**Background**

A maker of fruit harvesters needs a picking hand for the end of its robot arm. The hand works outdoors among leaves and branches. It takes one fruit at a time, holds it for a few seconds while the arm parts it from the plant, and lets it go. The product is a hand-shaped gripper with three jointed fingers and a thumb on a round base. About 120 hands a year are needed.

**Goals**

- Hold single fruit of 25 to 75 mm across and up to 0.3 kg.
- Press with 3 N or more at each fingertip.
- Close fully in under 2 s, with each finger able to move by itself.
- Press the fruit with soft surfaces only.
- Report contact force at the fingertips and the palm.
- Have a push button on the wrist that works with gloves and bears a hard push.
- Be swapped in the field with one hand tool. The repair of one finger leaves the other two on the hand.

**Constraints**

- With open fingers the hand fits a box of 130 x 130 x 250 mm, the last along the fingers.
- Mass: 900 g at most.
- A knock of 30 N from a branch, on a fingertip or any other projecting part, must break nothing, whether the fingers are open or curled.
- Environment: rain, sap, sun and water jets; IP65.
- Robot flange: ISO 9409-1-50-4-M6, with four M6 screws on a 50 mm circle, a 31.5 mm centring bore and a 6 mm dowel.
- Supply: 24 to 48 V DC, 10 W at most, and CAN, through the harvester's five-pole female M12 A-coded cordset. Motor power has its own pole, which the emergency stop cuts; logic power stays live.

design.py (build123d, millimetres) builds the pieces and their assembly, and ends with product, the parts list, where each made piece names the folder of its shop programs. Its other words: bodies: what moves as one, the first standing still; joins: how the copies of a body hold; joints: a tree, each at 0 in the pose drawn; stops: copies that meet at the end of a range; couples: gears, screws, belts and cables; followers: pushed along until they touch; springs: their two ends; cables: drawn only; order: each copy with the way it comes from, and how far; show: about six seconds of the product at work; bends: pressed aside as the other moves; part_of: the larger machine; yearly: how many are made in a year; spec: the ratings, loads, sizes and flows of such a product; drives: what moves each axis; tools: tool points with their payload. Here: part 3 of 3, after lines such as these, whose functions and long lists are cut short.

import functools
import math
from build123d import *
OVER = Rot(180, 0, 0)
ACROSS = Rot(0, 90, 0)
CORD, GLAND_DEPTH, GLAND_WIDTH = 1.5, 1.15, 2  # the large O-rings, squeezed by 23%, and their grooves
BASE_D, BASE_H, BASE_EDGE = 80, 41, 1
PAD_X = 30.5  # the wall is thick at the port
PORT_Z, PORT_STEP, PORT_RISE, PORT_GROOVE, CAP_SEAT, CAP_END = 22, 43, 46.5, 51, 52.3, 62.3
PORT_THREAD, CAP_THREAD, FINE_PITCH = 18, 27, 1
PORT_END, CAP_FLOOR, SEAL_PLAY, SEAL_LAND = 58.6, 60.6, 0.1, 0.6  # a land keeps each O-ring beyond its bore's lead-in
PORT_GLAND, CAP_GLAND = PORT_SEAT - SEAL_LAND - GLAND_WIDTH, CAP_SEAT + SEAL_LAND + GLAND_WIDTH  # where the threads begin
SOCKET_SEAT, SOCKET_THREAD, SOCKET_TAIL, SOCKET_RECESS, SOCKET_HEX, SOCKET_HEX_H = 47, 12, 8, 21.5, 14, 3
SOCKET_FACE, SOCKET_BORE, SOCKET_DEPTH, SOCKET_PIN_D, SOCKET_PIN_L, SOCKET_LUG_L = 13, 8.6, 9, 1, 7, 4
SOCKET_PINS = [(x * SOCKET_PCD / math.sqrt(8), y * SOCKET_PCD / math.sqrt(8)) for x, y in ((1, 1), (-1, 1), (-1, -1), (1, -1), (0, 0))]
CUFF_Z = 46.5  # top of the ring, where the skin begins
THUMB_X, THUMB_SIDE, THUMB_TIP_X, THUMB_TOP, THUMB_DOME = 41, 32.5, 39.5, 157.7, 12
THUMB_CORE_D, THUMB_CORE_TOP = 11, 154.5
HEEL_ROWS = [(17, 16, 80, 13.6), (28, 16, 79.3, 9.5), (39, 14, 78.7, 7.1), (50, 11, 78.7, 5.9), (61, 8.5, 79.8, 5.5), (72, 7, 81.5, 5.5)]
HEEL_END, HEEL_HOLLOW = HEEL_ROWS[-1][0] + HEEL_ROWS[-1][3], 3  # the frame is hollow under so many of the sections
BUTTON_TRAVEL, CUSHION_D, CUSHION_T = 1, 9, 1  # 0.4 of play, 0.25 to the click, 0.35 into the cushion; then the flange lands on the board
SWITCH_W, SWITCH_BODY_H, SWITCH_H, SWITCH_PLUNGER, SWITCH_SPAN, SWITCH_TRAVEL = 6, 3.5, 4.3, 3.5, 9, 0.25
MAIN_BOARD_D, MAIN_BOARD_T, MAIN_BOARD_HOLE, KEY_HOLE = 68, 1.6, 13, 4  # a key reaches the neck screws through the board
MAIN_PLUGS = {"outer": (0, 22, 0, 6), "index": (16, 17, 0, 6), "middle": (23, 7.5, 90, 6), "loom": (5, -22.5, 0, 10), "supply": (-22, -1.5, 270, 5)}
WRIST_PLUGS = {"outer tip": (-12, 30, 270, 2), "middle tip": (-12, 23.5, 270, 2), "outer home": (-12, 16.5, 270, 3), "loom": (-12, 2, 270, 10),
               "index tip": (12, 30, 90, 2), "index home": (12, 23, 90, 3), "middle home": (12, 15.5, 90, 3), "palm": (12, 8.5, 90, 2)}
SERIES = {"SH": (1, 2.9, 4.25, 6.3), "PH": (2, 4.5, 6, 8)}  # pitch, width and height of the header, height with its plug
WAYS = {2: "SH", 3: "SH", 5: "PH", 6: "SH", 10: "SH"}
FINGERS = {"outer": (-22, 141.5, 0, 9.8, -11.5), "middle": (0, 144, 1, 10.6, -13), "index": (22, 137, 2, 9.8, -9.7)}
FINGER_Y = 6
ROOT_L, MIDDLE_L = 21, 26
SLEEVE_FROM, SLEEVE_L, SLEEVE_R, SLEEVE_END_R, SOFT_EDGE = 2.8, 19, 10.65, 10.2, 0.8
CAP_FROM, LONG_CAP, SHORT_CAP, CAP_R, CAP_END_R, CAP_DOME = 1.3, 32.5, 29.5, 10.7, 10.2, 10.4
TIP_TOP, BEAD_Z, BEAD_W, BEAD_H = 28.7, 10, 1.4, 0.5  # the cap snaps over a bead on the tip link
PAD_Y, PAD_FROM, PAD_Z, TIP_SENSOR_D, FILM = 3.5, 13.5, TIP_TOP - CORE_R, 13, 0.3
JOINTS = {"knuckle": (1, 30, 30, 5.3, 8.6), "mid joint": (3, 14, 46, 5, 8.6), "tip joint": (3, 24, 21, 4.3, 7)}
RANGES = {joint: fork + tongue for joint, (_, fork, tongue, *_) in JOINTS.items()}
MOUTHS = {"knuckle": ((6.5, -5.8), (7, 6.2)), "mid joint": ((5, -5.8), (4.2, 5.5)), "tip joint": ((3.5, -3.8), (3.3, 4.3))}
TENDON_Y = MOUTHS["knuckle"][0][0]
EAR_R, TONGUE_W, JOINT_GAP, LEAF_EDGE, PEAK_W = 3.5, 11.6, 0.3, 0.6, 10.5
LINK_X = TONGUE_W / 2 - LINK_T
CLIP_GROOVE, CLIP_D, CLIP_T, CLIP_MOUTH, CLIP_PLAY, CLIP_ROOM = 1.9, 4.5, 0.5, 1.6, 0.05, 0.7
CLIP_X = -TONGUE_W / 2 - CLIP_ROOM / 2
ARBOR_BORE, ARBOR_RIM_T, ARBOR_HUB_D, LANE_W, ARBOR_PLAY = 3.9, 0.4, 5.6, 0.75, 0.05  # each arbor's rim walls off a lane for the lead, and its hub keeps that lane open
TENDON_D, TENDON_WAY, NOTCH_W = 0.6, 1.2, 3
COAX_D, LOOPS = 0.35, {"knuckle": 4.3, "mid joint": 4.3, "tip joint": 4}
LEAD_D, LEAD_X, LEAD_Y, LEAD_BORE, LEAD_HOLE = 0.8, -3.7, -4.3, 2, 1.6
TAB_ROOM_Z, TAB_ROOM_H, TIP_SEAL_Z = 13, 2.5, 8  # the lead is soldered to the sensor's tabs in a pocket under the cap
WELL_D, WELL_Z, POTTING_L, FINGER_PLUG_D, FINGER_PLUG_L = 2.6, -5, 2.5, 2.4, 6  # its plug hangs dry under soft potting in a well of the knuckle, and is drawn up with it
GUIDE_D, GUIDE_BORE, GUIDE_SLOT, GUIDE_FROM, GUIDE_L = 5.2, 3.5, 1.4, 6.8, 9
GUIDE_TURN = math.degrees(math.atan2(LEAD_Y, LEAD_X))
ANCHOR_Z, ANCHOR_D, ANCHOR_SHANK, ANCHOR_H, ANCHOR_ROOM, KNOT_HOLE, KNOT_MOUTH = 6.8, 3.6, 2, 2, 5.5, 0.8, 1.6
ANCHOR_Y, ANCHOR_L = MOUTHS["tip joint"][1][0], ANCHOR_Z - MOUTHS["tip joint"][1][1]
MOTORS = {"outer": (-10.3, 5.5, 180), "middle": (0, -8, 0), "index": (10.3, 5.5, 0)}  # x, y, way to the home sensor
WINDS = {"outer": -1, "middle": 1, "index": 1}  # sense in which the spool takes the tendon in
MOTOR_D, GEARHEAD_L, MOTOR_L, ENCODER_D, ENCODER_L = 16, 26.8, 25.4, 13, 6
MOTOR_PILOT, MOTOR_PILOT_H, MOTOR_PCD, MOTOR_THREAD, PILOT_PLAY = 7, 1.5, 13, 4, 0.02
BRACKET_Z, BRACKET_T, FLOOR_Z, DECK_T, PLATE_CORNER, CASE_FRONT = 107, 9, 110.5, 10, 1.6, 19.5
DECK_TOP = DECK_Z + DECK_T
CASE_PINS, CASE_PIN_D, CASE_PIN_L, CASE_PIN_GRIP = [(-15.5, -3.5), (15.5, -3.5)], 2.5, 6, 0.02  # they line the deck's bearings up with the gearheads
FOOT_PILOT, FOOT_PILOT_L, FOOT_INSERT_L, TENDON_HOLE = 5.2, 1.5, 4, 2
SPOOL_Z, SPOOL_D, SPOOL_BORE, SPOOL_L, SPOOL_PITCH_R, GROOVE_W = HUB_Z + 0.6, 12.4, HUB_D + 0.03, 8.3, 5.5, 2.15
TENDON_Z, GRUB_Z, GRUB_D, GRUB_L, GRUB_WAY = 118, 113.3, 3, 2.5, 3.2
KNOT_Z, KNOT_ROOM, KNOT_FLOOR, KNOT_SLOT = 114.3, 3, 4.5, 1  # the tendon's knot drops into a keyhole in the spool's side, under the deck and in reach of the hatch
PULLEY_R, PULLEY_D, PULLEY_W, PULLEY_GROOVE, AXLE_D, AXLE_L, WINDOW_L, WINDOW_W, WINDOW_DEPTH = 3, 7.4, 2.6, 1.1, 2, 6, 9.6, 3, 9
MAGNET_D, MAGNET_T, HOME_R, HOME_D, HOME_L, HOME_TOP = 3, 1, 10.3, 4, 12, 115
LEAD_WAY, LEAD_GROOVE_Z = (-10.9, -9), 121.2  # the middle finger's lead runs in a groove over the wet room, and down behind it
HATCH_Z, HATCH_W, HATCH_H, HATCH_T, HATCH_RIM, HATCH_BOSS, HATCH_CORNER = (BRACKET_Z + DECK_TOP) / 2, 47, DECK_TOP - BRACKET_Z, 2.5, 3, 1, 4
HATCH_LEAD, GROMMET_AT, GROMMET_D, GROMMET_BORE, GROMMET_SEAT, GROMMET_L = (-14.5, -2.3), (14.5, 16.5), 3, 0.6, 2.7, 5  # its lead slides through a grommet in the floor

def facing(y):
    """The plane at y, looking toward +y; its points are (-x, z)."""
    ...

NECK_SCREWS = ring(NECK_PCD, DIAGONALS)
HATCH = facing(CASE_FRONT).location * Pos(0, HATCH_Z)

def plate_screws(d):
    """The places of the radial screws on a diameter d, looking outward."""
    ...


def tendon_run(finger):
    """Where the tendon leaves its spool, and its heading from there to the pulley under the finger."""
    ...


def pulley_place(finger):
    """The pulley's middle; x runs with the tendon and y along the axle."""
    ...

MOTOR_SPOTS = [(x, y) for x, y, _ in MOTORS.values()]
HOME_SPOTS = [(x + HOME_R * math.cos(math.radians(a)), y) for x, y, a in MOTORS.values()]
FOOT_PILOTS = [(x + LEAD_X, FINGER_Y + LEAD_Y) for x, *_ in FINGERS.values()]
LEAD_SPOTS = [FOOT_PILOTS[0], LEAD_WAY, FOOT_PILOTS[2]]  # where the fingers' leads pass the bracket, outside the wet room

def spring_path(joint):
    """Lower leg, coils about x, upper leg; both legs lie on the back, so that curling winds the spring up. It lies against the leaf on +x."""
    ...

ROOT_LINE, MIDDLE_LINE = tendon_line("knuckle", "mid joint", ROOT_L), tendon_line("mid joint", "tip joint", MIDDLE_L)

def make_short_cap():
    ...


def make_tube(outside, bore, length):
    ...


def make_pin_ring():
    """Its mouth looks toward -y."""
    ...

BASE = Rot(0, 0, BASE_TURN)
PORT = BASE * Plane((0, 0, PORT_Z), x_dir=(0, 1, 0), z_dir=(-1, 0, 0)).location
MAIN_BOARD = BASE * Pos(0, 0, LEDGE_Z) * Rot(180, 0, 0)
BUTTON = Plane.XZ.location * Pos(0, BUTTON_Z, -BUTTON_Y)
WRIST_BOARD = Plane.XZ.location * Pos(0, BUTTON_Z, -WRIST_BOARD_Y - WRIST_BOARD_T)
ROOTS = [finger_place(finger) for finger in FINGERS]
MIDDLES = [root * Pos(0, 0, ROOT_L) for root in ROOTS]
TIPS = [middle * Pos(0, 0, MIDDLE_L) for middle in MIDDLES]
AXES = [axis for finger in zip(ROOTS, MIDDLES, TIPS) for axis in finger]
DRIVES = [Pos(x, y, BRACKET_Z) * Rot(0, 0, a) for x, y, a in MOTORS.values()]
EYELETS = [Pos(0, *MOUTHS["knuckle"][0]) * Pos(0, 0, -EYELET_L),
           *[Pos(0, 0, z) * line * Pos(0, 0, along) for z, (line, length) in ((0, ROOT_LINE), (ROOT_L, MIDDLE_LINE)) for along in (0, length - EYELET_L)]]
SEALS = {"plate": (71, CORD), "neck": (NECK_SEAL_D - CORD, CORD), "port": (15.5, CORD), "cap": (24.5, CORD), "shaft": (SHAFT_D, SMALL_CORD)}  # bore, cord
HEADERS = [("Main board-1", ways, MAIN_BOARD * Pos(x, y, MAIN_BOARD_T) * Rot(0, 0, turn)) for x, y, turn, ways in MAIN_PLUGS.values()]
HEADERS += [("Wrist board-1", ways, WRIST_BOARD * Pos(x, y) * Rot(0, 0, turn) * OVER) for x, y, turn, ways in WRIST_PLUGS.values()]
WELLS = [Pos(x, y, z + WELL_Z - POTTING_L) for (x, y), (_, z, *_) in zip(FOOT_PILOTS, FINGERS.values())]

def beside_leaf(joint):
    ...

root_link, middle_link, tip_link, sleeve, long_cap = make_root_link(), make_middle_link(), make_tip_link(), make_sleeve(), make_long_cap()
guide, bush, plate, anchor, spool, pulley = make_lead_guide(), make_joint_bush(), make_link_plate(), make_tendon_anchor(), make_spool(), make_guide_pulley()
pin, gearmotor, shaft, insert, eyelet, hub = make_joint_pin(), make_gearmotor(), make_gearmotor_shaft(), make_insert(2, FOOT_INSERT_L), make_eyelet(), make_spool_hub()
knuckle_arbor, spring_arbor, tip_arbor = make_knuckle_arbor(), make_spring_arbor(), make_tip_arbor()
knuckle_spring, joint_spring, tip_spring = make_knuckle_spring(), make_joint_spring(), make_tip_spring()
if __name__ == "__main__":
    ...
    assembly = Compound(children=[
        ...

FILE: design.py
        *[root * root_link for root in ROOTS],  # Root link

        *[root * Plane.YZ.offset(x).location * plate for root in ROOTS for x in (-TONGUE_W / 2, LINK_X)],  # Link plate
        *[root * Pos(0, 0, GUIDE_FROM + 0.02) * Rot(0, 0, GUIDE_TURN) * guide for root in ROOTS],  # Lead guide
        *[middle * middle_link for middle in MIDDLES],  # Middle link
        *[middle * Pos(0, 0, SLEEVE_FROM) * sleeve for middle in MIDDLES],  # Sleeve
        *[tip * tip_link for tip in TIPS],  # Tip link
        *[tip * long_cap for tip in TIPS[:2]],  # Long cap
        TIPS[2] * make_short_cap(),  # Short cap-1
        *[tip * Pos(0, ANCHOR_Y, ANCHOR_Z) * anchor for tip in TIPS],  # Tendon anchor
        *[tip * facing(PAD_Y).location * Pos(0, PAD_Z) * make_tube(TIP_SENSOR_D, 0, FILM) for tip in TIPS],  # Tip sensor
        *[axis * ACROSS * pin for axis in AXES],  # Joint pin
        *[axis * ACROSS * Pos(0, 0, CLIP_X - CLIP_T / 2) * make_pin_ring() for axis in AXES],  # Pin ring
        *[axis * ACROSS * OVER * bush for axis in AXES],  # Joint bush
        *[root * beside_leaf("knuckle") * knuckle_arbor for root in ROOTS],  # Knuckle arbor
        *[middle * beside_leaf("mid joint") * spring_arbor for middle in MIDDLES],  # Spring arbor
        *[tip * beside_leaf("tip joint") * tip_arbor for tip in TIPS],  # Tip arbor
        *[root * knuckle_spring for root in ROOTS],  # Knuckle spring
        *[middle * joint_spring for middle in MIDDLES],  # Joint spring
        *[tip * tip_spring for tip in TIPS],  # Tip spring
        *[root * place * eyelet for root in ROOTS for place in EYELETS],  # Eyelet
    ])


# ---------------------------------------------------------------- product

def at(place, x=0, y=0, z=0):
    return [round(v, 3) for v in (place * Pos(x, y, z)).position]


def way(place, x=0, y=0, z=0):
    return [round(v, 5) for v in ((place * Pos(x, y, z)).position - place.position).normalized()]


def copies(piece, first=1, last=None):
    return [f"{piece}-{k}" for k in range(first, (last or first) + 1)]


def put(names, side=None, travel=30):
    names = [names] if isinstance(names, str) else names
    return {"put": names, "from": side, "travel": travel} if side else {"put": names}


def made(material, finish):
    return {"material": material, "finish": finish}


def bought(name, material, finish, grams, **more):
    return {"bought": name, "material": material, "finish": finish, "grams": grams, **more}


def thread(male, d, pitch, start, end):
    return {"male": male, "d": d, "pitch": pitch, "from": list(start), "to": list(end)}


ALLOY, BLACK, WHITE, FROSTED = "aluminium 6061-T6", "#131416 anodised", "#f1efec silicone", "#a6aaae plastic"
STAINLESS, CLEAR_ANODISED = "stainless steel", "#c4c7ca anodised"
GEARMOTOR = "planetary gear motor 16 mm, 256:1, 12 V 2 W, 19 rpm, 0.4 N m, magnetic encoder"
SOCKET = "male panel connector M12 A, 5 pins, front mount in M12 x 1, hexagon 14, 60 V, 4 A"
SWITCH = "tactile switch 6 x 6 x 4.3, surface mount, 1.6 N"
SENSOR = "0 to 20 N, sealed, self-adhesive, with solder tabs"
PLUG_AMPS = {"SH": 1, "PH": 2}
MADE = {
    "Base cup": made(ALLOY, BLACK),
    "Bottom plate": made(ALLOY, BLACK),
    "Neck ring": made(ALLOY, BLACK),
    "Port housing": {**made(ALLOY, BLACK), "threads": [thread(True, PORT_THREAD, FINE_PITCH, (0, 0, PAD_X), (0, 0, PORT_GLAND)),
                                                       thread(True, CAP_THREAD, FINE_PITCH, (0, 0, CAP_GLAND), (0, 0, PORT_END))]},
    "Port cap": {**made(ALLOY, BLACK), "threads": [thread(False, CAP_THREAD, FINE_PITCH, (0, 0, CAP_GLAND), (0, 0, CAP_FLOOR - GLAND_WIDTH))]},
    "Main board": made("FR4", "green"),
    "Wrist board": made("FR4", "green"),
    "Palm skin": made("silicone", WHITE),
    "Back frame": made("PA12", "#dcdad4 plastic"),
    "Palm frame": made("PA12", "#dcdad4 plastic"),
    "Thumb post": made("PA12", "#dcdad4 plastic"),
    "Button": made("acetal (POM)", "#a19d9a plastic"),
    "Motor bracket": made(ALLOY, CLEAR_ANODISED),
    "Finger deck": made(ALLOY, CLEAR_ANODISED),
    "Spool": made(ALLOY, "#55575a anodised"),
    "Guide pulley": made("acetal (POM)", "white plastic"),
    "Outer knuckle": made("PA12", FROSTED),
    "Middle knuckle": made("PA12", FROSTED),
    "Index knuckle": made("PA12", FROSTED),
    "Root link": made("resin", "clear"),  # a tough grade, under a clear coat that seals it against sap and sun
    "Middle link": made("PA12", FROSTED),
    "Tip link": made("resin", "clear"),
    "Lead guide": made("resin", FROSTED),
    "Sleeve": made("silicone", WHITE),
    "Long cap": made("silicone", WHITE),
    "Short cap": made("silicone", WHITE),
    "Tendon anchor": made("stainless steel 303", STAINLESS),
    "Joint bush": made("acetal (POM)", "#a19d9a plastic"),
    "Joint spring": {**made("stainless spring steel 301", STAINLESS), "flexible": True},
    "Joint pin": made("stainless steel 420", STAINLESS),
    "Button cushion": made("silicone", WHITE),
    "Base lid": made(ALLOY, BLACK),
    "Hatch": made(ALLOY, CLEAR_ANODISED),
    "Palm pad": made("silicone", WHITE),
    "Spool hub": made("stainless steel 303", STAINLESS),
    "Spring arbor": made("acetal (POM)", "#a19d9a plastic"),
    "Tip spring": {**made("stainless spring steel 301", STAINLESS), "flexible": True},
    "Knuckle spring": {**made("stainless spring steel 301", STAINLESS), "flexible": True},
    "Knuckle arbor": made("acetal (POM)", "#a19d9a plastic"),
    "Tip arbor": made("acetal (POM)", "#a19d9a plastic"),
    "Link plate": made("stainless steel 304", STAINLESS),
}
MADE["Base cup"]["threads"] = [thread(False, PORT_THREAD, FINE_PITCH, (-PORT_GLAND, 0, PORT_Z), (-PAD_X, 0, PORT_Z))]
# The port housing, the socket and every screw but the hatch's go in with thread-locking fluid, of a kind that spares plastics; it also seals the screws in the wet room
FASTENERS = {
    "Plate screw": "ISO10642 M3x8", "Main board screw": "ISO7380 M3x6", "Neck screw": "ISO4762 M3x16", "Frame screw": "ISO4762 M2x8", "Thumb screw": "ISO4762 M2x10",
    "Wrist board screw": "ISO7045 M2x4", "Motor screw": "ISO10642 M2x6", "Case screw": "ISO4762 M3x14", "Deck screw": "ISO7380 M2.5x6", "Hatch screw": "ISO7380 M2.5x6",
    "Knuckle screw": "ISO10642 M2x14", "Spool screw": f"ISO4026 M{GRUB_D}x{GRUB_L}", "Pulley axle": f"ISO2338 {AXLE_D}x{AXLE_L}", "Case pin": f"ISO2338 {CASE_PIN_D}x{CASE_PIN_L}",
}
STANDARD = {
    **{name: {"bought": size, "material": "stainless steel 304", "finish": STAINLESS} for name, size in FASTENERS.items()},
    **{name: {"bought": size} for name, size in {
        "Neck insert": "INSERT M3x5", "Insert": f"INSERT M2x{FOOT_INSERT_L}", "Short insert": "INSERT M2x3", "Home magnet": f"MAGNET {MAGNET_D}x{MAGNET_T}"}.items()},
    **{f"Bearing {part} ring": {"bought": "BEARING 683", "material": "stainless steel 420", "finish": STAINLESS} for part in ("inner", "outer")},
    "Pin ring": {"bought": f"DIN6799 {CLIP_GROOVE}", "material": "stainless spring steel 301", "finish": STAINLESS},
    **{f"{name.capitalize()} seal": {"bought": f"ORING {bore:g}x{cord}", "material": "rubber EPDM"} for name, (bore, cord) in SEALS.items()},
}
UNITS = {
    "Gearmotor": bought(GEARMOTOR, "steel", "steel", 53, threads=[thread(False, 2, 0.4, (x, 0, 0), (x, 0, -MOTOR_THREAD)) for x in (MOTOR_PCD / 2, -MOTOR_PCD / 2)]),
    "Gearmotor shaft": bought(GEARMOTOR, "steel", "steel", 1),
    "Socket shell": bought(SOCKET, "brass, nickel plated", "nickel", 10, threads=[thread(True, SOCKET_THREAD, FINE_PITCH, (0, 0, -SOCKET_TAIL), (0, 0, 0))]),  # its outer end takes the nut of the host's cordset
    "Socket insert": bought(SOCKET, "pa66", "black plastic", 0.9),
    "Socket contacts": bought(SOCKET, "brass, gold plated", "gold", 0.75),
    "Switch body": bought(SWITCH, "pa6", "black plastic", 0.25),
    "Switch plunger": bought(SWITCH, "pom", "grey plastic", 0.025),
    "Home sensor": bought("Hall switch in a 4 mm barrel, 3.3 V 2 mA, with lead", "pa6", "black plastic", 0.4),
    "Tip sensor": bought(f"thin-film force sensor, round, 13 across, {SENSOR}", "PET", "black plastic", 0.06),
    "Palm sensor": bought(f"thin-film force sensor, 20 x 15, {SENSOR}", "PET", "black plastic", 0.13),
    "Tolerance ring": bought("tolerance ring 7 x 8 x 4, torque limiter, slips at 0.48 N m", "stainless spring steel 301", STAINLESS, 0.13),
    **{f"{part} {ways}P": bought(f"JST {series} {ways}-way {part.lower()}, {PLUG_AMPS[series]} A", "pa66", "#efe6cf plastic", round(0.025 * ways * SERIES[series][0] ** 2, 2))
       for ways, series in WAYS.items() for part in ("Header", "Plug")},
    "Grommet": bought("silicone tube 3 x 0.6, 5 long", "silicone", "black rubber", 0.04),
    **{name: bought("soft potting compound that can be pulled out for repair", "polyurethane resin", "black plastic", 0.01) for name in ("Lead seal", "Tip seal")},
    "Finger plug": bought("micro-coax plug and socket, 2.4 x 6 mated, with 0.35 coax and a round two-core lead", "brass, gold plated", "gold", 0.12),
    "Vent": bought("self-adhesive vent patch, membrane on a polyester backing, 8 across, IP67", "PET", "white plastic", 0.02),
    "Eyelet": bought("ceramic thread-guide eyelet 2.5 x 1 x 3, polished", "alumina ceramic", "white plastic", 0.04),
}


def take_up(joint):
    """The tendon that a joint gives up as it shuts, by which the chord between its two mouths shortens."""
    lower, upper = map(Vector, MOUTHS[joint])
    return (upper - lower).length - (upper.rotate(Axis.Z, -RANGES[joint]) - lower).length


# 2.16 mN m x 256 x 0.7 = 0.38 N m at the spool: 69 N in the tendon, and 17.6 mm of it in 1.6 s. The drivers' current limit keeps the gearhead to its 0.4 N m.
# A curled finger that is struck turns its spool on the tolerance ring until it lies on its stops; the home magnet rides in the spool, so homing finds it again.
# Even a ring 20% over its 0.48 N m slips within the 0.6 N m that the gearhead bears for a moment.
SPOOL_TORQUE, SPOOL_PEAK, SPOOL_SPEED, TIP_FORCE, KNOCK = 0.38, 0.4, 115, 3, 30
SPOOL_TURN = round(math.degrees(sum(map(take_up, JOINTS)) / SPOOL_PITCH_R))
Y, Z, BACK, BELOW = [0, 1, 0], [0, 0, 1], [0, -1, 0], [0, 0, -1]
bodies = {"palm": ["Base cup-1"], "button": ["Button-1", "Button cushion-1"], "plunger": ["Switch plunger-1"]}
joints = [{"name": name, "type": "slide", "on": "palm", "moves": name, "at": at(BUTTON), "axis": Y, "range": [0, travel]} for name, travel in (("button", BUTTON_TRAVEL), ("plunger", SWITCH_TRAVEL))]
stops = [{"joint": "button", "at": 0, "between": ["Button-1", "Back frame-1"]}, {"joint": "button", "at": BUTTON_TRAVEL, "between": ["Button-1", "Wrist board-1"]}]
joins = [["Socket insert-1", "Socket shell-1", "press"], ["Grommet-1", "Motor bracket-1", "press"], ["Button cushion-1", "Button-1", "press"],
         ["Switch body-1", "Wrist board-1", "solder"], ["Palm sensor-1", "Hatch-1", "glue"], ["Palm pad-1", "Hatch-1", "glue"], ["Vent-1", "Base lid-1", "glue"],
         ["Finger deck-1", "Motor bracket-1", "glue"], *[[pin, "Motor bracket-1", "press"] for pin in copies("Case pin", 1, 2)]]
drives, couples, springs, cables, finger_steps = [], [], [], [], []
HALVES = ["Palm frame-1" if y > FINGER_Y else "Back frame-1" for _, y in NECK_SCREWS]
# All inserts are knurled, and are pressed in hot
joins += [[insert, half, "press"] for insert, half in zip(copies("Neck insert", 1, 4), HALVES)]
joins += [[insert, "Back frame-1", "press"] for insert in copies("Insert", 1, 4) + copies("Short insert", 3, 6)]
joins += [[insert, "Palm frame-1", "press"] for insert in copies("Short insert", 1, 2)]
on_board = {(board, part): [] for board, *_ in HEADERS for part in ("Header", "Plug")}
for k, (board, ways, _) in enumerate(HEADERS):
    header, plug = (f"{part} {ways}P-{sum(other == ways for _, other, _ in HEADERS[:k + 1])}" for part in ("Header", "Plug"))
    joins += [[header, board, "solder"], [plug, header, "press"]]  # a plug is held by its detent and its contacts, and pulls out by hand
    on_board[board, "Header"].append(header)
    on_board[board, "Plug"].append(plug)

# Supply: 24 to 48 V from the host's female cordset on two pins of the male M12 inlet; 0 V and the CAN pair take the other three.
#   Motor pin, cut by the host's emergency stop: 2 A fuse, reverse and surge diodes, 12 V 1 A converter, three bridge drivers with a limit that is set up to 0.25 A.
#   Logic pin, always live: 0.5 A fuse, reverse and surge diodes, 3.3 V 1 A converter, microcontroller and CAN transceiver with its clamp diodes and the bus's end resistor.
# Each gearmotor and its encoder: a six-core lead through the neck to its driver and timer inputs on the main board.
# Fingertip and palm force sensors, home sensors and the button: leads to the wrist board, and from there a ten-core
# loom to the microcontroller. A 330k resistor across each force sensor's tabs lets it tell a broken lead from no force.
# There is no brake and no fan. The host's cable plugs in where the port cap comes off.
# Both boards are lacquered against damp once they are tested, with their headers masked


def lead(d, finish, *points):
    """A cable through (body, point, heading); the body is the palm if it is left out."""
    cables.append({"d": d, "finish": finish, "through": [list(p) if isinstance(p[0], str) else ["palm", list(p[0]), list(p[1])] for p in points]})


def to_main_board(plug, bend=6.6):
    """Down through the main board's middle, over the lid, and up into a socket on the board's underside."""
    out = Vector(MAIN_PLUGS[plug][:2])
    along, top = out.normalized(), MAIN_BOARD_T + SERIES["SH"][3]
    inner = along * 3.6
    return [(at(MAIN_BOARD, inner.X, inner.Y, -3), BELOW), (at(MAIN_BOARD, inner.X, inner.Y, top), BELOW),
            *[(at(MAIN_BOARD, p.X, p.Y, top + bend), way(MAIN_BOARD, out.X, out.Y)) for p in (inner + along * bend, out - along * bend)], (at(MAIN_BOARD, out.X, out.Y, top), Z)]


# Each lead to the wrist board hangs in a service loop: x and y of its falling leg, height of its turn, x and y of its rising leg.
# With it the lead reaches its socket while the drive or the palm half is held 40 mm off the back frame, where fingers get at the plugs.
SERVICE_LOOPS = {"outer tip": (-18.5, -2.5, 74, -13.4, -6.2), "outer home": (-18, 0.5, 76, -12.2, -4.4), "middle tip": (-16.5, -7.5, 77, -10.4, -7),
                 "index tip": (18, -2.5, 68, 13.4, -6.2), "index home": (17.5, 0, 70, 12.2, -4.4), "middle home": (16.8, -7.5, 62, 10.4, -7), "palm": (16, -5, 58, 11.4, -5.8)}


def to_wrist_board(plug, top):
    """From the height top down the service loop, and up into a socket on the back of the wrist board."""
    x, y, z = at(WRIST_BOARD, *WRIST_PLUGS[plug][:2], -SERIES["SH"][3])
    fall_x, fall_y, low, rise_x, rise_y = SERVICE_LOOPS[plug]
    across = Vector(rise_x - fall_x, rise_y - fall_y)
    return [([fall_x, fall_y, top], BELOW), ([fall_x, fall_y, low], BELOW), ([(fall_x + rise_x) / 2, (fall_y + rise_y) / 2, low - across.length / 2], list(across.normalized())),
            ([rise_x, rise_y, low], Z), ([rise_x, rise_y, z - (rise_y - y)], Z), ([x, y, z], BACK)]


for n, (finger, root, drive) in enumerate(zip(FINGERS, ROOTS, DRIVES), 1):
    axes, up, across = AXES[3 * n - 3:3 * n], way(root, z=1), way(root, x=1)
    down, back_across = way(root, z=-1), way(root, x=-1)
    knuckle, cap = f"{finger.capitalize()} knuckle-1", "Short cap-1" if finger == "index" else f"Long cap-{n}"
    links = [knuckle, f"Root link-{n}", f"Middle link-{n}", f"Tip link-{n}"]
    pins, clips, bushes = (copies(piece, 3 * n - 2, 3 * n) for piece in ("Joint pin", "Pin ring", "Joint bush"))
    arbors, coils = ([f"{piece}-{n}" for piece in pieces] for pieces in (("Knuckle arbor", "Spring arbor", "Tip arbor"), ("Knuckle spring", "Joint spring", "Tip spring")))
    seals, plates = [f"Lead seal-{n}", f"Tip seal-{n}"], copies("Link plate", 2 * n - 1, 2 * n)
    eyelets, inserts = copies("Eyelet", 5 * n - 4, 5 * n), copies("Insert", 2 * n + 3, 2 * n + 4)
    chain = ["palm", f"{finger} root", f"{finger} middle link", f"{finger} tip"]
    spool_joint, pulley_joint, wheel = f"{finger} spool", f"{finger} pulley", pulley_place(finger)
    bodies[spool_joint] = [f"{piece}-{n}" for piece in ("Gearmotor shaft", "Spool hub", "Tolerance ring", "Spool", "Spool screw", "Home magnet", "Bearing inner ring")]
    bodies[pulley_joint] = [f"Guide pulley-{n}"]
    bodies[chain[1]] = [links[1], *plates, f"Lead guide-{n}", *eyelets[1:3], *bushes[:2], *arbors[:2], *coils[:2]]
    bodies[chain[2]] = [links[2], f"Sleeve-{n}", *eyelets[3:], pins[1], clips[1], bushes[2], arbors[2], coils[2]]
    bodies[chain[3]] = [links[3], cap, f"Tendon anchor-{n}", f"Tip sensor-{n}", seals[1], pins[2], clips[2]]
    joints += [{"name": spool_joint, "type": "hinge", "on": "palm", "moves": spool_joint, "at": at(drive), "axis": [0, 0, WINDS[finger]], "range": [0, SPOOL_TURN]},
               {"name": pulley_joint, "type": "hinge", "on": "palm", "moves": pulley_joint, "at": at(wheel), "axis": way(wheel, y=1)}]  # the tendon turns it
    drives.append({"joint": spool_joint, "by": [f"Gearmotor-{n}", f"Gearmotor shaft-{n}"], "rated": SPOOL_TORQUE, "peak": SPOOL_PEAK, "speed": SPOOL_SPEED, "brake": False})
    for k, (joint, axis) in enumerate(zip(JOINTS, axes)):
        name, legs = f"{finger} {joint}", spring_path(joint)
        joints.append({"name": name, "type": "hinge", "on": chain[k], "moves": chain[k + 1], "at": at(axis), "axis": back_across, "range": [0, RANGES[joint]]})
        stops += [{"joint": name, "at": end, "between": links[k:k + 2]} for end in (0, RANGES[joint])]
        couples.append({"follows": name, "drive": spool_joint, "ratio": RANGES[joint] / SPOOL_TURN, "cable": True})  # the springs and the fruit share the pull out, in no fixed ratio
        springs.append({"copy": coils[k], "from": [chain[k], at(axis, *legs[0] @ 0)], "to": [chain[k + 1], at(axis, *legs[-1] @ 1)]})
    joins += [[insert, knuckle, "press"] for insert in inserts] + [[clip, pin, "snap"] for clip, pin in zip(clips, pins)]
    joins += [[plate, links[1], "glue"] for plate in plates] + [[knuckle, "Finger deck-1", "glue"], ["Palm skin-1", knuckle, "snap"], [f"Finger plug-{n}", seals[0], "glue"]]
    joins += [[arbor, bush, "press"] for arbor, bush in zip(arbors, bushes)]
    joins += [[f"Tolerance ring-{n}", f"{piece}-{n}", "press"] for piece in ("Spool hub", "Spool")]
    joins += [[eyelet, links[k], "glue"] for eyelet, k in zip(eyelets, (0, 1, 1, 2, 2))]
    joins += [[cap, links[3], "snap"], [f"Sleeve-{n}", links[2], "snap"]]  # both are stretched on, and close behind a bead or shoulder
    joins += [[f"Lead guide-{n}", links[1], "glue"], [f"Tendon anchor-{n}", links[3], "glue"], [f"Tip sensor-{n}", links[3], "glue"],
              [f"Home magnet-{n}", f"Spool-{n}", "glue"], [f"Home sensor-{n}", "Motor bracket-1", "glue"], [f"Pulley axle-{n}", "Finger deck-1", "glue"],
              [f"Bearing inner ring-{n}", f"Spool hub-{n}", "press"], [seals[0], knuckle, "glue"], [seals[1], links[3], "glue"]]
    (into_root, out_of_root), (into_middle, out_of_middle) = ([way(root * line, z=z) for z in (-1, 1)] for line, _ in (ROOT_LINE, MIDDLE_LINE))
    finger_steps += [
        *[{"group": f"{finger} {joint} spring", "steps": [put(arbor), put(coil, across)]} for joint, arbor, coil in zip(JOINTS, arbors[:2], coils)],
        {"group": f"{finger} root link", "steps": [put(links[1]), put(plates, Y), put(eyelets[1], into_root), put(eyelets[2], out_of_root), put(f"Lead guide-{n}", up),
                                                   put(f"@{finger} knuckle spring", down), put(f"@{finger} mid joint spring", up), put(bushes[:2], across)]},
        {"group": f"{finger} middle link", "steps": [put(links[2]), put(eyelets[3], into_middle), put(eyelets[4], out_of_middle), put(f"Sleeve-{n}", up, 40),
                                                     put(coils[2], up), put(arbors[2], up), put(bushes[2], across)]},
        {"group": f"{finger} fingertip", "steps": [put(links[3]), {"put": [f"Tendon anchor-{n}"], "path": [[round(v * (ANCHOR_L + 0.1), 3) for v in up], [round(20 * v, 3) for v in across]]},
                                                   put(f"Tip sensor-{n}", Y), {"put": [seals[1]], "in_place": "poured"}, put(cap, up, 40)]},
        {"group": f"{finger} finger", "steps": [put(knuckle), put(inserts, BELOW), put(eyelets[0], up), put(f"Finger plug-{n}", Z), {"put": [seals[0]], "in_place": "poured"},
                                                *[step for link, pin, clip in zip(("root link", "middle link", "fingertip"), pins, clips)
                                                  for step in (put(f"@{finger} {link}", up), put(pin, back_across), put(clip, Y))]]},
        # Each spool is slipped ten times on a torque gauge before it goes in, and gets another ring unless it shows 0.43 to 0.53 N m
        {"group": f"{finger} spool", "steps": [put(f"Spool hub-{n}"), put(f"Tolerance ring-{n}", Z), put(f"Spool-{n}", Z), put(f"Home magnet-{n}", way(drive, x=1)),
                                               put([f"Bearing outer ring-{n}", f"Bearing inner ring-{n}"], Z)]},
        {"group": f"{finger} pulley", "steps": [put(f"Guide pulley-{n}"), put(f"Pulley axle-{n}", way(wheel, y=1))]},
    ]

    # The tendon, good for 450 N: from its knot in the spool's keyhole a dead turn round the drum, under the pulley, through the eyelets to its knot on the anchor.
    # It is fitted last, and renewed, with only cap and hatch off: threaded down from the anchor, drawn out of the hatch and knotted, its knot set in the keyhole with tweezers.
    # The drive then winds on the dead turn, which draws the cord up into its channel and groove, and counts the open position from the home sensor.
    start, end = MOTORS[finger][2] + 180, tendon_run(finger)[1] + 90 * WINDS[finger]
    wrap, level = 360 + (WINDS[finger] * (start - end)) % 360, drive * Pos(0, 0, TENDON_Z - BRACKET_Z)
    tendon = [(spool_joint, at(level, -SPOOL_PITCH_R, 0, z), Z) for z in (KNOT_Z - TENDON_Z, -GROOVE_W / 2)]
    for k in range(1, round(wrap / 20) + 1):
        wound = wrap * k / round(wrap / 20)
        spot = Pos(level.position) * Pos(0, 0, TENDON_D * (wound - wrap) / wrap) * Rot(0, 0, start - WINDS[finger] * wound)
        tendon.append((spool_joint, at(spot, SPOOL_PITCH_R), way(spot, y=-WINDS[finger])))
    tendon += [(at(spot, SPOOL_PITCH_R, -0.5 * WINDS[finger]), way(wheel, x=1)), (at(wheel, z=-PULLEY_R), way(wheel, x=1)), (at(wheel, x=PULLEY_R), Z)]
    tendon += [(at(root, 0, TENDON_Y, z), up) for z in (DECK_TOP - FINGERS[finger][1], MOUTHS["knuckle"][0][1])]
    for body, axis, (line, length) in zip(chain[1:], axes, (ROOT_LINE, MIDDLE_LINE)):
        tendon += [(body, at(axis * line, z=z), way(axis * line, z=1)) for z in (0, length)]
    tendon += [(chain[3], at(axes[2], 0, ANCHOR_Y, z), up) for z in (ANCHOR_Z - ANCHOR_L, ANCHOR_Z + ANCHOR_H + 1)]
    lead(TENDON_D, "white coated polyethylene cord", *tendon)

    # The fingertip sensor's coax: from its plug up the links, once round each axis, to the tabs. A drop of silicone fixes it in the lead guide and in the middle link.
    well, tip = WELLS[n - 1], axes[2]
    fixed = [[(chain[1], at(root * Rot(0, 0, GUIDE_TURN), (GUIDE_BORE - COAX_D) / 2, 0, ROOT_L / 2), up)], [(chain[2], at(axes[1], LEAD_X, LEAD_Y, MIDDLE_L / 2), up)],
             [(chain[3], at(tip, LEAD_X, LEAD_Y, z), up) for z in (TIP_SEAL_Z, TAB_ROOM_Z - 0.5)]]
    coax = [(at(well, z=z), Z) for z in (0, POTTING_L)]
    for k, (joint, axis) in enumerate(zip(JOINTS, axes)):
        for turn in range(0, 361, 45):
            spot = axis * Pos(LANE_W / 2 + ARBOR_PLAY - JOINTS[joint][4] / 2 + COAX_D * (turn / 360 - 0.5), 0) * Rot(-turn, 0, 0)
            coax.append((chain[k + (turn > 180)], at(spot, y=-LOOPS[joint]), way(spot, z=1)))
        coax += fixed[k]
    lead(COAX_D, "#c9c6bf rubber", *coax, *[(chain[3], at(tip, LEAD_X, y, TAB_ROOM_Z + TAB_ROOM_H - 0.5), Y) for y in (LEAD_Y + TAB_ROOM_H, PAD_Y)])

    # From the plug a round two-core lead runs on the dry side of deck and bracket to the wrist board.
    # Its two crimped contacts are threaded through one after the other, and then clicked into their plug.
    pair = [(at(well, z=-FINGER_PLUG_L), BELOW)]
    if finger == "middle":
        start, end = Vector(FOOT_PILOTS[n - 1]), Vector(LEAD_WAY)
        along, bend = (end - start).normalized(), 3 * LEAD_D
        pair += [([start.X, start.Y, LEAD_GROOVE_Z + LEAD_D + bend], BELOW), *[([p.X, p.Y, LEAD_GROOVE_Z + LEAD_D], list(along)) for p in (start + along * bend, end - along * bend)],
                 ([*LEAD_WAY, LEAD_GROOVE_Z + LEAD_D - bend], BELOW)]
    lead(LEAD_D, "#c9c6bf rubber", *pair, ([*LEAD_SPOTS[n - 1], BRACKET_Z - 2], BELOW), *to_wrist_board(f"{finger} tip", 92))

    lead(1, "black rubber", ([*HOME_SPOTS[n - 1], HOME_TOP - HOME_L], BELOW), *to_wrist_board(f"{finger} home", 92))
    x, y, _ = Vector(MOTOR_SPOTS[n - 1]).normalized()
    lead(2.2, "grey rubber", ([7 * x, 7 * y, BRACKET_Z - GEARHEAD_L - MOTOR_L - ENCODER_L], BELOW), *to_main_board(finger))

lead(LEAD_D, "#c9c6bf rubber", *[(at(HATCH, *HATCH_LEAD, z), BACK) for z in (HATCH_T - FILM, 0)], *[([*GROMMET_AT, z], BELOW) for z in (FLOOR_Z + 0.5, BRACKET_Z - 3)],
     ([17.5, 13, 91], [0.35, -0.5, -0.8]), ([20, 6, 83], [0, -0.9, -0.4]), ([19, -3, 79], [-0.3, -0.6, -0.7]), *to_wrist_board("palm", 72))
x, y, z = at(WRIST_BOARD, *WRIST_PLUGS["loom"][:2], -SERIES["SH"][3])
lead(2.2, "grey rubber", ([x, y, z], Y), ([x + 1.5, y + 6.3, z - 7], [0.2, 0.05, -1]), ([-7.5, -3, 52.8], [0.7, 0.4, -0.6]), ([-3.5, -0.8, CUFF_Z], [0.3, 0.2, -0.9]), *to_main_board("loom"))
# The supply's five wires are 65 long: their plug is led in through the port's hole, under the board, and their slack lies in a bight over the lid
for pin, colour in zip(SOCKET_PINS, ("brown", "white", "blue", "black", "grey")):
    (x, y, *_), rank = MAIN_PLUGS["supply"], sorted(SOCKET_PINS).index(pin) - 2
    slot, level = y - 2 * rank, 14 + 1.15 * rank
    lead(1.1, f"{colour} rubber", (at(PORT, *pin, SOCKET_SEAT - SOCKET_TAIL - SOCKET_LUG_L), way(PORT, z=-1)), (at(MAIN_BOARD, x - 4.5, -7.5, level - 3), way(MAIN_BOARD, 0.3, -1, 0.4)),
         (at(MAIN_BOARD, x + 3, -18, level), way(MAIN_BOARD, x=1)), (at(MAIN_BOARD, x + 11, slot - 7, level), way(MAIN_BOARD, y=1)),
         (at(MAIN_BOARD, x + 4, slot, 14), way(MAIN_BOARD, x=-1)), (at(MAIN_BOARD, x, slot, MAIN_BOARD_T + SERIES["PH"][3]), Z))

OUTWARD = way(PORT, z=1)
# Leads are threaded as their pieces go in, and the tendons through the open hatch at the end
order = [
    *finger_steps,
    {"group": "deck", "steps": [
        put("Finger deck-1"), *[put(f"@{finger} pulley", BELOW) for finger in FINGERS],
        *[put(f"@{finger} finger", Z, 100) for finger in ("index", "middle", "outer")], put(copies("Knuckle screw", 1, 6), BELOW)]},
    {"group": "drive", "steps": [
        put("Motor bracket-1"), put(copies("Case pin", 1, 2) + ["Grommet-1"], Z), put(copies("Shaft seal", 1, 3) + copies("Home sensor", 1, 3), BELOW),
        *[put([f"Gearmotor-{n}", f"Gearmotor shaft-{n}"], BELOW, 70) for n in (1, 2, 3)], put(copies("Motor screw", 1, 6), Z),
        *[step for n, finger in enumerate(FINGERS, 1) for step in (put(f"@{finger} spool", Z), put(f"Spool screw-{n}", Y))],
        put("@deck", Z), put(copies("Case screw", 1, 2), BELOW)]},
    {"group": "wrist board", "steps": [put("Wrist board-1"), put(["Switch body-1", "Switch plunger-1"], BACK), put(on_board["Wrist board-1", "Header"], Y)]},
    {"group": "main board", "steps": [put("Main board-1"), put(on_board["Main board-1", "Header"], BELOW)]},
    {"group": "palm half", "steps": [
        put("Palm frame-1"), put(copies("Neck insert", 1, 2), BELOW), put(copies("Short insert", 1, 2), BACK), put("Thumb post-1", BACK), put(copies("Thumb screw", 1, 2), BACK)]},
    {"group": "hatch", "steps": [put("Hatch-1"), put("Palm sensor-1", Y), put("Palm pad-1", Y)]},
    {"group": "button", "steps": [put("Button-1"), put("Button cushion-1", Y)]},
    {"group": "hand", "steps": [
        put("Back frame-1"), put(copies("Neck insert", 3, 4), BELOW), put(copies("Insert", 1, 4) + copies("Short insert", 3, 6), Y, 40), put("@button", Y, 40), put("@wrist board", Y, 40),
        put(copies("Wrist board screw", 1, 4), Y, 40), put(on_board["Wrist board-1", "Plug"], Y, 40),  # on their service loops, while drive and palm half are held off
        put("@drive", Y, 50), put(copies("Deck screw", 1, 2), BACK), put("@palm half", Y, 40),
        put(copies("Deck screw", 3, 4) + copies("Frame screw", 1, 4), Y), put("Palm skin-1", Z, 190)]},  # the skin is stretched over the fingers and rolled down
    {"group": "socket", "steps": [put(["Socket shell-1", "Socket insert-1", "Socket contacts-1"])]},
    {"group": "port", "steps": [put("Port housing-1"), put("Port seal-1", way(PORT, z=-1)), put("Cap seal-1", OUTWARD), put("@socket", OUTWARD)]},
    {"group": "lid", "steps": [put("Base lid-1"), put("Plate seal-1", Z), put("Vent-1", Z)]},
    put("Base cup-1"), put("Neck seal-1", Z), put("Neck ring-1", Z), put("@hand", Z), put(copies("Neck screw", 1, 4), BELOW, 60),
    put("@main board", BELOW, 40), put(copies("Main board screw", 1, 3), BELOW, 40), put("@port", OUTWARD), put(on_board["Main board-1", "Plug"], BELOW, 40),
    put("@lid", BELOW), put("@hatch", Y), put(copies("Hatch screw", 1, 2), Y),
    put("Port cap-1", OUTWARD), put("Bottom plate-1", BELOW), *[put(f"Plate screw-{k}", way(BASE * place, z=1)) for k, place in enumerate(plate_screws(BASE_D), 1)],
]


def curl(*angles):
    return {f"{finger} spool": angle for finger, angle in zip(FINGERS, angles)}

product = {
    "name": "Three-finger fruit-picking hand",
    "yearly": 120,
    "part_of": "fruit harvester",
    "pieces": {**{name: {"folder": name.lower().replace(" ", "_"), **entry} for name, entry in MADE.items()}, **STANDARD, **UNITS},
    "bodies": bodies,
    "joins": joins,
    "joints": joints,
    "stops": stops,
    "couples": couples,
    "followers": [{"joint": "plunger", "between": ["Switch plunger-1", "Button cushion-1"], "toward": -1}],
    "bends": [["Button cushion-1", "Switch plunger-1"]],
    "springs": springs,
    "drives": drives,
    "tools": [{"on": "Long cap-2", "at": at(TIPS[1], 0, CAP_R, PAD_Z), "payload_kg": 0.3}],
    "cables": cables,
    "order": order,
    "show": [
        {"move": {"button": BUTTON_TRAVEL}, "seconds": 0.2},
        {"move": {"button": 0}, "seconds": 0.2},
        {"move": curl(115, 110, 109), "seconds": 1},
        {"move": curl(115, 110, 109), "seconds": 0.3},
        {"move": curl(40, 40, 40), "seconds": 0.8},
        {"move": curl(SPOOL_TURN, SPOOL_TURN, SPOOL_TURN), "seconds": 1.3},
        {"move": curl(SPOOL_TURN, SPOOL_TURN, SPOOL_TURN), "seconds": 0.3},
        {"move": curl(130, 100, 70), "seconds": 1},
        {"move": curl(0, 0, 0), "seconds": 1.2},
    ],
    "spec": {
        "grams": 680,
        "size": [None, BASE_D / 2 + HEEL_END, 225], "volts": 48, "watts": 10, "ip": 65, "mates": [["Bottom plate-1", "PCD 50"]],
        "work": [{"drive": f"{finger} spool", "by": "motor", "out": f"{finger} knuckle", "travel": RANGES["knuckle"], "newtons": TIP_FORCE * (ROOT_L + MIDDLE_L + PAD_Z),
                  "rated": 1000 * SPOOL_TORQUE} for finger in FINGERS],
        "loads": [*[{"on": f"Tip link-{n}", "newtons": KNOCK, "way": BACK, "at": at(tip, 0, PAD_Y, PAD_Z)} for n, tip in enumerate(TIPS, 1)],
                  *[{"on": f"Tip link-{n}", "newtons": KNOCK, "way": [side, 0, 0], "at": at(TIPS[n - 1], z=TIP_TOP)} for n, side in ((1, 1), (3, -1))],
                  {"on": "Palm frame-1", "newtons": KNOCK, "way": BELOW, "at": [0, HEEL_ROWS[-1][0], HEEL_ROWS[-1][2]]},
                  {"on": "Thumb post-1", "newtons": KNOCK, "way": BACK, "at": [THUMB_X, FINGER_Y, THUMB_CORE_TOP - THUMB_CORE_D / 2]}],
    },
}
